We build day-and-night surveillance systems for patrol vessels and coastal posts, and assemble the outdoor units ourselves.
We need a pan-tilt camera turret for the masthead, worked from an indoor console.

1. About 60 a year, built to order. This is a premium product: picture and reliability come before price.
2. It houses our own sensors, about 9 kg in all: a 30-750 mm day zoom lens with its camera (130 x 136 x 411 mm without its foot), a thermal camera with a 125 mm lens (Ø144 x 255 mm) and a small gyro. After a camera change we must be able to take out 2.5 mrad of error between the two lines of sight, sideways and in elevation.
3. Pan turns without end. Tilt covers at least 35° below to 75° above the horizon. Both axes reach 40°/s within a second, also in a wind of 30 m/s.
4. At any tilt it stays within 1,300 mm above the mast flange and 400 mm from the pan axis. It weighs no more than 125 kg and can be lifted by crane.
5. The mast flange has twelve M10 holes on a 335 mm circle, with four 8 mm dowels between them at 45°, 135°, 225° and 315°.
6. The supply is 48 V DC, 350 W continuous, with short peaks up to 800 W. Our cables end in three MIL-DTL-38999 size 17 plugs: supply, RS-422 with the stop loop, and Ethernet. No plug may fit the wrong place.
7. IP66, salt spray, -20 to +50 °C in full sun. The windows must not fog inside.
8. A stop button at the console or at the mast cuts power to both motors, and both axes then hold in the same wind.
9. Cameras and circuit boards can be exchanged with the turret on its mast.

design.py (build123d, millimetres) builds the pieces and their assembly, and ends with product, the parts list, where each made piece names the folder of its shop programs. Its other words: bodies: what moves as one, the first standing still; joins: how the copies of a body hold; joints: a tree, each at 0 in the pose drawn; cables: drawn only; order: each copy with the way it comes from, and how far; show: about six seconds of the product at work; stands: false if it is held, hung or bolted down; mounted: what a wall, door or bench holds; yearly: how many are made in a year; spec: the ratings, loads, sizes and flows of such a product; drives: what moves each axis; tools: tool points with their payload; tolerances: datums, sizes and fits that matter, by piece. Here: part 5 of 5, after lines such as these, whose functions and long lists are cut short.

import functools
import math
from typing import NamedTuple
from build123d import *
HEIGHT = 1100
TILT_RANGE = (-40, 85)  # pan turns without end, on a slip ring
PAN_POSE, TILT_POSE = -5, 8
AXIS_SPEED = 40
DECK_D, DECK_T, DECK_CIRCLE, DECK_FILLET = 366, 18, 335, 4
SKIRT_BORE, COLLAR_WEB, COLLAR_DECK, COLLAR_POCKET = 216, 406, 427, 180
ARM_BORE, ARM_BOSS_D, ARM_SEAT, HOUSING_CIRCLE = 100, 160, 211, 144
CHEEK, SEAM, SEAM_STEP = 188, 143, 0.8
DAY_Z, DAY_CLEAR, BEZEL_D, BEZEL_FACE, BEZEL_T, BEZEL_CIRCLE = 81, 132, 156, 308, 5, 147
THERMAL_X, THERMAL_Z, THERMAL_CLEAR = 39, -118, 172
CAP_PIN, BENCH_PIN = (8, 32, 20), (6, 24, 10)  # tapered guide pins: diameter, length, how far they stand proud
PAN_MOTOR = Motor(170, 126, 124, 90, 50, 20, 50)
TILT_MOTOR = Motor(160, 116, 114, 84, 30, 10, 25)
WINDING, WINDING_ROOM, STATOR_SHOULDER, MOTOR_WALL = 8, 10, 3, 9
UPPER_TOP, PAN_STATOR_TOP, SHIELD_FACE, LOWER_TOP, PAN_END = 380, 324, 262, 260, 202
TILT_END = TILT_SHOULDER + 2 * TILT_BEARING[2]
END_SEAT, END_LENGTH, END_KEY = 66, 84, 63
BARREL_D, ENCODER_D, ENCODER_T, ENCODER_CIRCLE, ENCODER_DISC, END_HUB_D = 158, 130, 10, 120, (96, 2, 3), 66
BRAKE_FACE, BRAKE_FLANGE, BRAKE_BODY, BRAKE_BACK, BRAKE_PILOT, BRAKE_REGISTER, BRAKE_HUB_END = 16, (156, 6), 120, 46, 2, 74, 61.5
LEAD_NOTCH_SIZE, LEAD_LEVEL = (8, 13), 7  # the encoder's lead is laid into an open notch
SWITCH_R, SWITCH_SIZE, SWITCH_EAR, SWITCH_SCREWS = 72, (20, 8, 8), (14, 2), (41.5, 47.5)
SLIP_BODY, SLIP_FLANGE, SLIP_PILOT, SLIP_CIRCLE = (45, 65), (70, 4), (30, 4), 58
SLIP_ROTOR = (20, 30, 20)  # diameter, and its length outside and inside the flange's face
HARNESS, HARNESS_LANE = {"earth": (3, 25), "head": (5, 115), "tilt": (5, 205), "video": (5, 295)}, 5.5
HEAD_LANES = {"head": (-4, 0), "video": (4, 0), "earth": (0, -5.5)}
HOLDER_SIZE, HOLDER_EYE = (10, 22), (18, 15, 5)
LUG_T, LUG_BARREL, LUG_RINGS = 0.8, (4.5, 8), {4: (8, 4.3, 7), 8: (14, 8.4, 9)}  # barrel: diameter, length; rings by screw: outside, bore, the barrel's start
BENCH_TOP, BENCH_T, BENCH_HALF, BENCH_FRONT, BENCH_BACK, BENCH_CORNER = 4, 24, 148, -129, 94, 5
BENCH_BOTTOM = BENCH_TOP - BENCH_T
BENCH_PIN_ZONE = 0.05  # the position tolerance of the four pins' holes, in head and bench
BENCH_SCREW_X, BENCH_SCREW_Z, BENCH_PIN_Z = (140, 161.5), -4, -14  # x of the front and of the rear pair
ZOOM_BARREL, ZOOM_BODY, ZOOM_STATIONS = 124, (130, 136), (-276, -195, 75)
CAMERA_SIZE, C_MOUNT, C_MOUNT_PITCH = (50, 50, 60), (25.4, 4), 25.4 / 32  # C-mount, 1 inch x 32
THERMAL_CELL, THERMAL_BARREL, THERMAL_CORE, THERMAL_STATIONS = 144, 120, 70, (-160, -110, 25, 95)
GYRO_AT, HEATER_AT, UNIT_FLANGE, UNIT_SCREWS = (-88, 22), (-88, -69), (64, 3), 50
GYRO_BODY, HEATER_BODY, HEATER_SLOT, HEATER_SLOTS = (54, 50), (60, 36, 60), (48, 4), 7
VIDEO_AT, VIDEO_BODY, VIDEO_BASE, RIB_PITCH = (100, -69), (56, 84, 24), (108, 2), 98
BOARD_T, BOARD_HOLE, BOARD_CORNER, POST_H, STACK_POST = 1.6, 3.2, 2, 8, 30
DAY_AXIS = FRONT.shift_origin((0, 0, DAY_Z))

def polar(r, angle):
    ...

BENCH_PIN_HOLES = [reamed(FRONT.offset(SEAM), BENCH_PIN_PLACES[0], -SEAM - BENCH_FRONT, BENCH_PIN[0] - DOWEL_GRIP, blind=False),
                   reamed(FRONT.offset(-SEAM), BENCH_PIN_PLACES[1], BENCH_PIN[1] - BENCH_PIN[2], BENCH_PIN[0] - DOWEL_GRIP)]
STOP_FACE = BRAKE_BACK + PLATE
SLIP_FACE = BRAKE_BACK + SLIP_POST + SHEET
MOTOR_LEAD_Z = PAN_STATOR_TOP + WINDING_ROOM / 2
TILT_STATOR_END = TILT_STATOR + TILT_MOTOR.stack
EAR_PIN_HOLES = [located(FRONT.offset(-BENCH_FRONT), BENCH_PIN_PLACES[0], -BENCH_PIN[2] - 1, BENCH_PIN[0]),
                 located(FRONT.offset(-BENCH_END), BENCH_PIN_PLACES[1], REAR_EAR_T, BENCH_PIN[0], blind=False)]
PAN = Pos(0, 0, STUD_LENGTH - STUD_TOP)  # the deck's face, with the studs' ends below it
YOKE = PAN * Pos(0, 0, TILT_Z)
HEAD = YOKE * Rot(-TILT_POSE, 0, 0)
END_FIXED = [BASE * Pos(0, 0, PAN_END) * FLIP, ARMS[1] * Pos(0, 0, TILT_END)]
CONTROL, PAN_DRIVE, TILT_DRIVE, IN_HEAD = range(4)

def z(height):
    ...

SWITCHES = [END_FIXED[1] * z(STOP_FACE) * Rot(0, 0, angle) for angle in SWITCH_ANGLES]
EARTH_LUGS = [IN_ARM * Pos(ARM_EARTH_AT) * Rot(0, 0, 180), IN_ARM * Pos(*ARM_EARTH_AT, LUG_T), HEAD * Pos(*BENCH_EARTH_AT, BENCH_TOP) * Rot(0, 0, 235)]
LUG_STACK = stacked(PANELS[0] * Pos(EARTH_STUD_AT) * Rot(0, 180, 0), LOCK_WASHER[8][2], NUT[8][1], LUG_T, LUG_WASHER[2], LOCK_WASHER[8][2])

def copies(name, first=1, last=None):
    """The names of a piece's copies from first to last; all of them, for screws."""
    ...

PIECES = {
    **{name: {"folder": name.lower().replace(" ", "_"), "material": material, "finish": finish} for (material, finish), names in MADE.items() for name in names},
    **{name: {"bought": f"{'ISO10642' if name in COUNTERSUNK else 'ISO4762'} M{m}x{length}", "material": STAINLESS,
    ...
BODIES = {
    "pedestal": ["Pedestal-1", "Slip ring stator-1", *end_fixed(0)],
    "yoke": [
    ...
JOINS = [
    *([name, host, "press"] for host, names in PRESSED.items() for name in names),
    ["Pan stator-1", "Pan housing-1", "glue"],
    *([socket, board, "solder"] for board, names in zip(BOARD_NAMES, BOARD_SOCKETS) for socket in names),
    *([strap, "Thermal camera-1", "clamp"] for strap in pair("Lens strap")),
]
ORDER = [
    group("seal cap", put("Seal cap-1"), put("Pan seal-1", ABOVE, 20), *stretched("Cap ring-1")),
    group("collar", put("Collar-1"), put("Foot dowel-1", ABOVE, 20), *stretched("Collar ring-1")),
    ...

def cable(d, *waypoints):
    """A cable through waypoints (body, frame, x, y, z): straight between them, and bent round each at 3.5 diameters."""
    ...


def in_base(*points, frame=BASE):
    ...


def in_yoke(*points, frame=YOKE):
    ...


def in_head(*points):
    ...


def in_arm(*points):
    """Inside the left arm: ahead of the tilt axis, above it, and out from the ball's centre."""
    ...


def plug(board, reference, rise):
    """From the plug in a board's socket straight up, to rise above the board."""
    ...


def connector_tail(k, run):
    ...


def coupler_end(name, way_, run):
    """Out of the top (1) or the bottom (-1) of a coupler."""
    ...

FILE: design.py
def lug_end(k, run):
    """Out of a lug's barrel: the two in the arm, the bench's, or the stud's."""
    (d, length), (body, m) = LUG_BARREL, (("yoke", 4), ("yoke", 4), ("head", 4), ("pedestal", 8))[k]
    return [(body, [*EARTH_LUGS, LUG_STACK[2]][k], LUG_RINGS[m][2] + length + r, 0, d / 2 + LUG_T / 4) for r in (0, run)]


def to_slip_ring(name, *start):
    """A lead of the slip ring's stator: across above the floor plate, and up into its end."""
    d, angle = HARNESS[name]
    return cable(d, *start, *in_base(*((*polar(HARNESS_LANE, angle), h) for h in (FLOOR_RUN, PAN_END - SLIP_FACE - SLIP_BODY[1]))))


def from_slip_ring(name, y, *rest):
    """A lead of its rotor, which turns with the yoke and so is never twisted: up the pan shaft, and along the yoke's floor into the left arm."""
    d, angle = HARNESS[name]
    lane = polar(HARNESS_LANE, angle)
    return cable(d, *in_yoke((*lane, PAN_END - SLIP_FACE + SLIP_ROTOR[1]), (*lane, COLLAR_DECK), frame=PAN),
                 *in_yoke((*lane, lane[0] - CHANNEL_R), *((-x, y * share, h) for (x, h), share in zip(CHANNEL, (0.6, 1)))), *rest)


def into_head(name, start, *rest):
    """Up the left cover through the guide and round into the trunnion. It is laid straight at mid-range, and twists all the way to the feed-through."""
    x, y = HEAD_LANES[name]
    run = [(x, -125, HOLDER_X + y), (x, -65, HOLDER_X + y), (x, y, COVER_TURN + y), (x, y, TILT_END + END_SEAT)]
    return cable(HARNESS[name][0], *start, *in_arm(*run), *in_head((-CHEEK, -x, y), (-HEAD_RISER, -x, y)), *rest)


def over_stop_plate(k, *angles):
    """From the side of a limit switch round the stop plate, under the arm's sweep."""
    side, height = 1 if k else -1, STOP_FACE + SWITCH_RUN[1]
    return [*in_yoke(*((SWITCH_RUN[0], side * (SWITCH_SIZE[1] / 2 + r), SWITCH_RUN[1]) for r in (0, 6)), frame=SWITCHES[k]),
            *in_yoke(*((*polar(SWITCH_RUN[0], a), height) for a in angles), frame=END_FIXED[1])]


# Cable ways
FLOOR_RUN, CHANNEL_R, COVER_TURN, HEAD_RISER, SWITCH_RUN = 24, 342, 342, 148, (64, 3)
CHANNEL = ((95, -329), (170, -297))
HOLDER_X = TILT_END + STOP_FACE + HOLDER_SIZE[1] + HOLDER_EYE[1] / 2
BRAKE_LEAD = (BRAKE_FACE + BRAKE_BACK) / 2
SWITCH_RISE = TILT_END + STOP_FACE + SWITCH_RUN[1] - ARM_SEAT - POST_H
ZOOM_BACK, THERMAL_BACK, VIDEO_TOP = ZOOM_STATIONS[2] + CAMERA_SIZE[2], THERMAL_STATIONS[3], BENCH_TOP + VIDEO_BODY[2]

# Rails
#   48 V from the console, 7 A running and 15 A at peak: lowest connector, control board J1, 15 A fuse and surge clamp (87 V; all parts behind it bear 100 V).
#   48 V drives, 13 A at peak, behind the stop relays K1 and K2 in series: an 8 A fuse and J3 to the pan drive board; a 6.3 A fuse, J4 and the slip ring
#     to the tilt drive board. Before K2 closes, K3 charges both through 47 ohms; their own supplies stay off until the rail has reached 36 V.
#   48 V head, 2 A, not switched, behind a 3 A fuse: J5, by the slip ring and the supply coupler, to the head board J1.
#   Each board makes its own 12 V, 5 V and 3.3 V; one RS-485 bus links all four, ended at control and head board and biased at the first.
#   Earth: the stud on the connector panel, by the slip ring to the yoke's earth screw, and on to the bench's. Connector shells bond to the panel by their gaskets.
# Loads
#   Pan motor (7 A at peak) and tilt motor (5 A): three-phase bridge of their drive board, J2.
#   Brakes (0.4 A each): low-side switch of the drive board, J3. Encoders (5 V, RS-485): J4. Tilt limit switches (12 V): J5 and J6.
#   Stop buttons at the console and the mast: in series with the coils of K1, K2 and K3, by the middle connector and control board J2, which also carries RS-422.
#     Opening either cuts both drives, and both brakes fall.
#   Head board: zoom lens J2, day camera J3, thermal camera J4, gyro J5, fan heater J6 (1.3 A), video encoder J7; the humidity sensor sits on it.
#     It switches the heater off while either drive reports more than 80 % of its motor's rated torque.
#   Both cameras feed the video encoder, whose Ethernet runs by the video coupler and the slip ring to the top connector.
CABLES = [
    cable(7, *connector_tail(2, 30), *in_base((50, -85, 90), (-50, -85, 153)), *plug(CONTROL, "J1", 46)[::-1]),
    cable(5, *connector_tail(1, 30), *in_base((60, -70, 128), (-25, -68, 140), (-64, -30, 148)), *plug(CONTROL, "J2", 60)[::-1]),
    cable(5, *plug(CONTROL, "J3", 73), *plug(PAN_DRIVE, "J1", 73 - BOARD_T - STACK_POST)[::-1]),
    cable(5, *plug(PAN_DRIVE, "J2", 52), *in_base((-48, 70, 62), (0, 112, 150), (0, 112, MOTOR_LEAD_Z), (0, PAN_MOTOR.d / 2 - STATOR_SHOULDER - 2, MOTOR_LEAD_Z))),
    cable(4, *plug(PAN_DRIVE, "J3", 35), *in_base((-66, 60, 85)), *in_base((-35, -95, 60), (-30, -90, BRAKE_LEAD), (-19, -57, BRAKE_LEAD), frame=END_FIXED[0])),
    cable(4, *plug(PAN_DRIVE, "J4", 35), *in_base((-60, -85, 65), (-22, -104, 40), (0, -100, LEAD_LEVEL), (0, -ENCODER_D / 2, LEAD_LEVEL), frame=END_FIXED[0])),
    to_slip_ring("tilt", *plug(CONTROL, "J4", 42), *in_base((-91, 70, 140), (-80, 50, FLOOR_RUN))),
    to_slip_ring("head", *plug(CONTROL, "J5", 38), *in_base((-95, 78, 153), (-70, 80, FLOOR_RUN))),
    to_slip_ring("video", *connector_tail(0, 30), *in_base((80, -10, 100), (60, -30, FLOOR_RUN))),
    to_slip_ring("earth", *lug_end(3, 14), *in_base((95, 5, FLOOR_RUN))),
    from_slip_ring("tilt", -14, *in_arm((20, -250, 236), (26, -222, 260)), *plug(TILT_DRIVE, "J1", 42)[::-1]),
    from_slip_ring("head", 50, *coupler_end("head", -1, 32)[::-1]),
    from_slip_ring("video", -50, *coupler_end("video", -1, 30)[::-1]),
    from_slip_ring("earth", 14, *in_arm((-32, -250, 215)), *lug_end(0, 17)[::-1]),
    cable(5, *plug(TILT_DRIVE, "J2", 40), *in_arm((4, -200, 259), (0, -250, 244)), *in_yoke(*((i * x, 0, h + 14) for i in (-1, 1) for x, h in CHANNEL[::i])),
          *in_yoke((232, 0, -250), (292, 0, -160), (314, 0, -105), (314, 0, -68), (TILT_STATOR_END + WINDING, 0, -68))),
    cable(4, *plug(TILT_DRIVE, "J3", TILT_END + BRAKE_LEAD - ARM_SEAT - POST_H), *in_arm((0, -BRAKE_BODY / 2, TILT_END + BRAKE_LEAD))),
    cable(4, *plug(TILT_DRIVE, "J4", 36), *in_arm((0, -92, TILT_END + LEAD_LEVEL), (0, -ENCODER_D / 2, TILT_END + LEAD_LEVEL))),
    cable(3, *over_stop_plate(0, -72), *in_arm((16, -100, TILT_END + STOP_FACE + SWITCH_RUN[1])), *plug(TILT_DRIVE, "J5", SWITCH_RISE)[::-1]),
    cable(3, *over_stop_plate(1, 125, 150, 175, 200, 225), *plug(TILT_DRIVE, "J6", SWITCH_RISE)[::-1]),
    into_head("head", [*coupler_end("head", 1, 22), *in_arm((-45, -158, 275))], *in_head((-HEAD_RISER, 4, 60)), *plug(IN_HEAD, "J1", 48)[::-1]),
    into_head("video", [*coupler_end("video", 1, 22), *in_arm((45, -158, 275))], *in_head((-HEAD_RISER, -4, 165), (100, -40, 165), (100, -40, VIDEO_TOP))),
    into_head("earth", [*lug_end(1, 24), *in_arm((39, -205, 275), (0, -165, 310))], *in_head((-140, 22, 6)), *lug_end(2, 12)[::-1]),
    cable(4, *plug(IN_HEAD, "J2", 85), *in_head((-90, 30, 100), (-ZOOM_BODY[0] / 2, 30, 100))),
    cable(3, *plug(IN_HEAD, "J3", 58), *in_head((-80, 158, DAY_Z), (-12, 158, DAY_Z), (-12, ZOOM_BACK, DAY_Z))),
    cable(4, *plug(IN_HEAD, "J4", 36), *in_head((-125, 120, 48), (25, 120, THERMAL_Z), (25, THERMAL_BACK, THERMAL_Z))),
    cable(4, *plug(IN_HEAD, "J5", 38), *in_head((-123, -152, 50), (-123, -152, -55), (-131, GYRO_AT[1], -55), (GYRO_AT[0] - GYRO_BODY[0] / 2, GYRO_AT[1], -55))),
    cable(4, *plug(IN_HEAD, "J6", 38), *in_head((-111, -150, 50), (-111, -150, -102), (-100, HEATER_AT[1], -102), (-100, HEATER_AT[1], BENCH_BOTTOM - HEATER_BODY[2]))),
    cable(3, *plug(IN_HEAD, "J7", 150), *in_head((100, -100, 162), (100, -100, VIDEO_TOP))),
    cable(3, *in_head((12, ZOOM_BACK, DAY_Z), (12, 158, DAY_Z), (80, 158, DAY_Z), (80, -60, DAY_Z), (80, -60, VIDEO_TOP))),
    cable(3, *in_head((55, THERMAL_BACK, THERMAL_Z), (55, 120, THERMAL_Z), (120, 120, DAY_Z), (120, -60, DAY_Z), (120, -60, VIDEO_TOP))),
]


def pin_tolerances(*patterns):
    """The bench's pin holes are placed from the front seat, the round pin and the pin across from it."""
    holes = [list((seat * z(-BENCH_PIN[0] / 2)).position) for pattern in patterns for seat in pattern.seats]
    seat = [BENCH_SCREW_X[0], BENCH_FRONT, (BENCH_SCREW_Z + BENCH_PIN_Z) / 2]
    return {"general": "ISO 2768-mK", "datums": [seat, *holes[:2]], "features": [{"at": hole, "size": "H7", "position": BENCH_PIN_ZONE} for hole in holes]}


product = {
    "name": "Electro-optical surveillance pan-tilt turret",
    "yearly": 60,
    "pieces": PIECES,
    "bodies": BODIES,
    "joins": JOINS,
    "tolerances": {"Head body": pin_tolerances(*BENCH_PIN_HOLES), "Camera bench": pin_tolerances(*EAR_PIN_HOLES)},
    "joints": [
        {"name": "pan", "type": "hinge", "on": "pedestal", "moves": "yoke", "at": list((PAN * z(UPPER_TOP)).position), "axis": [0, 0, 1]},
        {"name": "tilt", "type": "hinge", "on": "yoke", "moves": "head", "at": list(YOKE.position), "axis": [-1, 0, 0],
         "range": [a - TILT_POSE for a in TILT_RANGE]},
    ],
    "drives": [
        {"joint": "pan", "by": ["Pan stator-1", "Pan rotor-1"], "rated": PAN_MOTOR.rated, "peak": PAN_MOTOR.peak, "speed": AXIS_SPEED, "brake": True},
        {"joint": "tilt", "by": ["Tilt stator-1", "Tilt rotor-1"], "rated": TILT_MOTOR.rated, "peak": TILT_MOTOR.peak, "speed": AXIS_SPEED, "brake": True},
    ],
    # The payload is the two cameras with the gyro and their boards, which are drawn; the head carries nothing outside.
    "tools": [{"on": "Bezel-1", "at": list((HEAD * DAY_AXIS.offset(BEZEL_FACE).location).position), "payload_kg": 0}],
    "cables": CABLES,
    "order": ORDER,
    "show": [{"move": {"pan": 80, "tilt": -TILT_POSE}, "seconds": 2}, {"move": {"pan": 160, "tilt": 60}, "seconds": 2},
             {"move": {"pan": 260, "tilt": -35}, "seconds": 2.5}, {"move": {"pan": 360, "tilt": 0}, "seconds": 2.5}],
    "stands": False,
    "mounted": ["Pedestal-1", *copies("Deck stud", 1, 3)],
    "spec": {"size": [None, None, HEIGHT], "grams": 100000, "volts": 48, "watts": 350, "ip": 66, "hot": {"Fan heater-1": 50},
             "mates": [["Pedestal-1", f"PCD {DECK_CIRCLE}"]]},
}
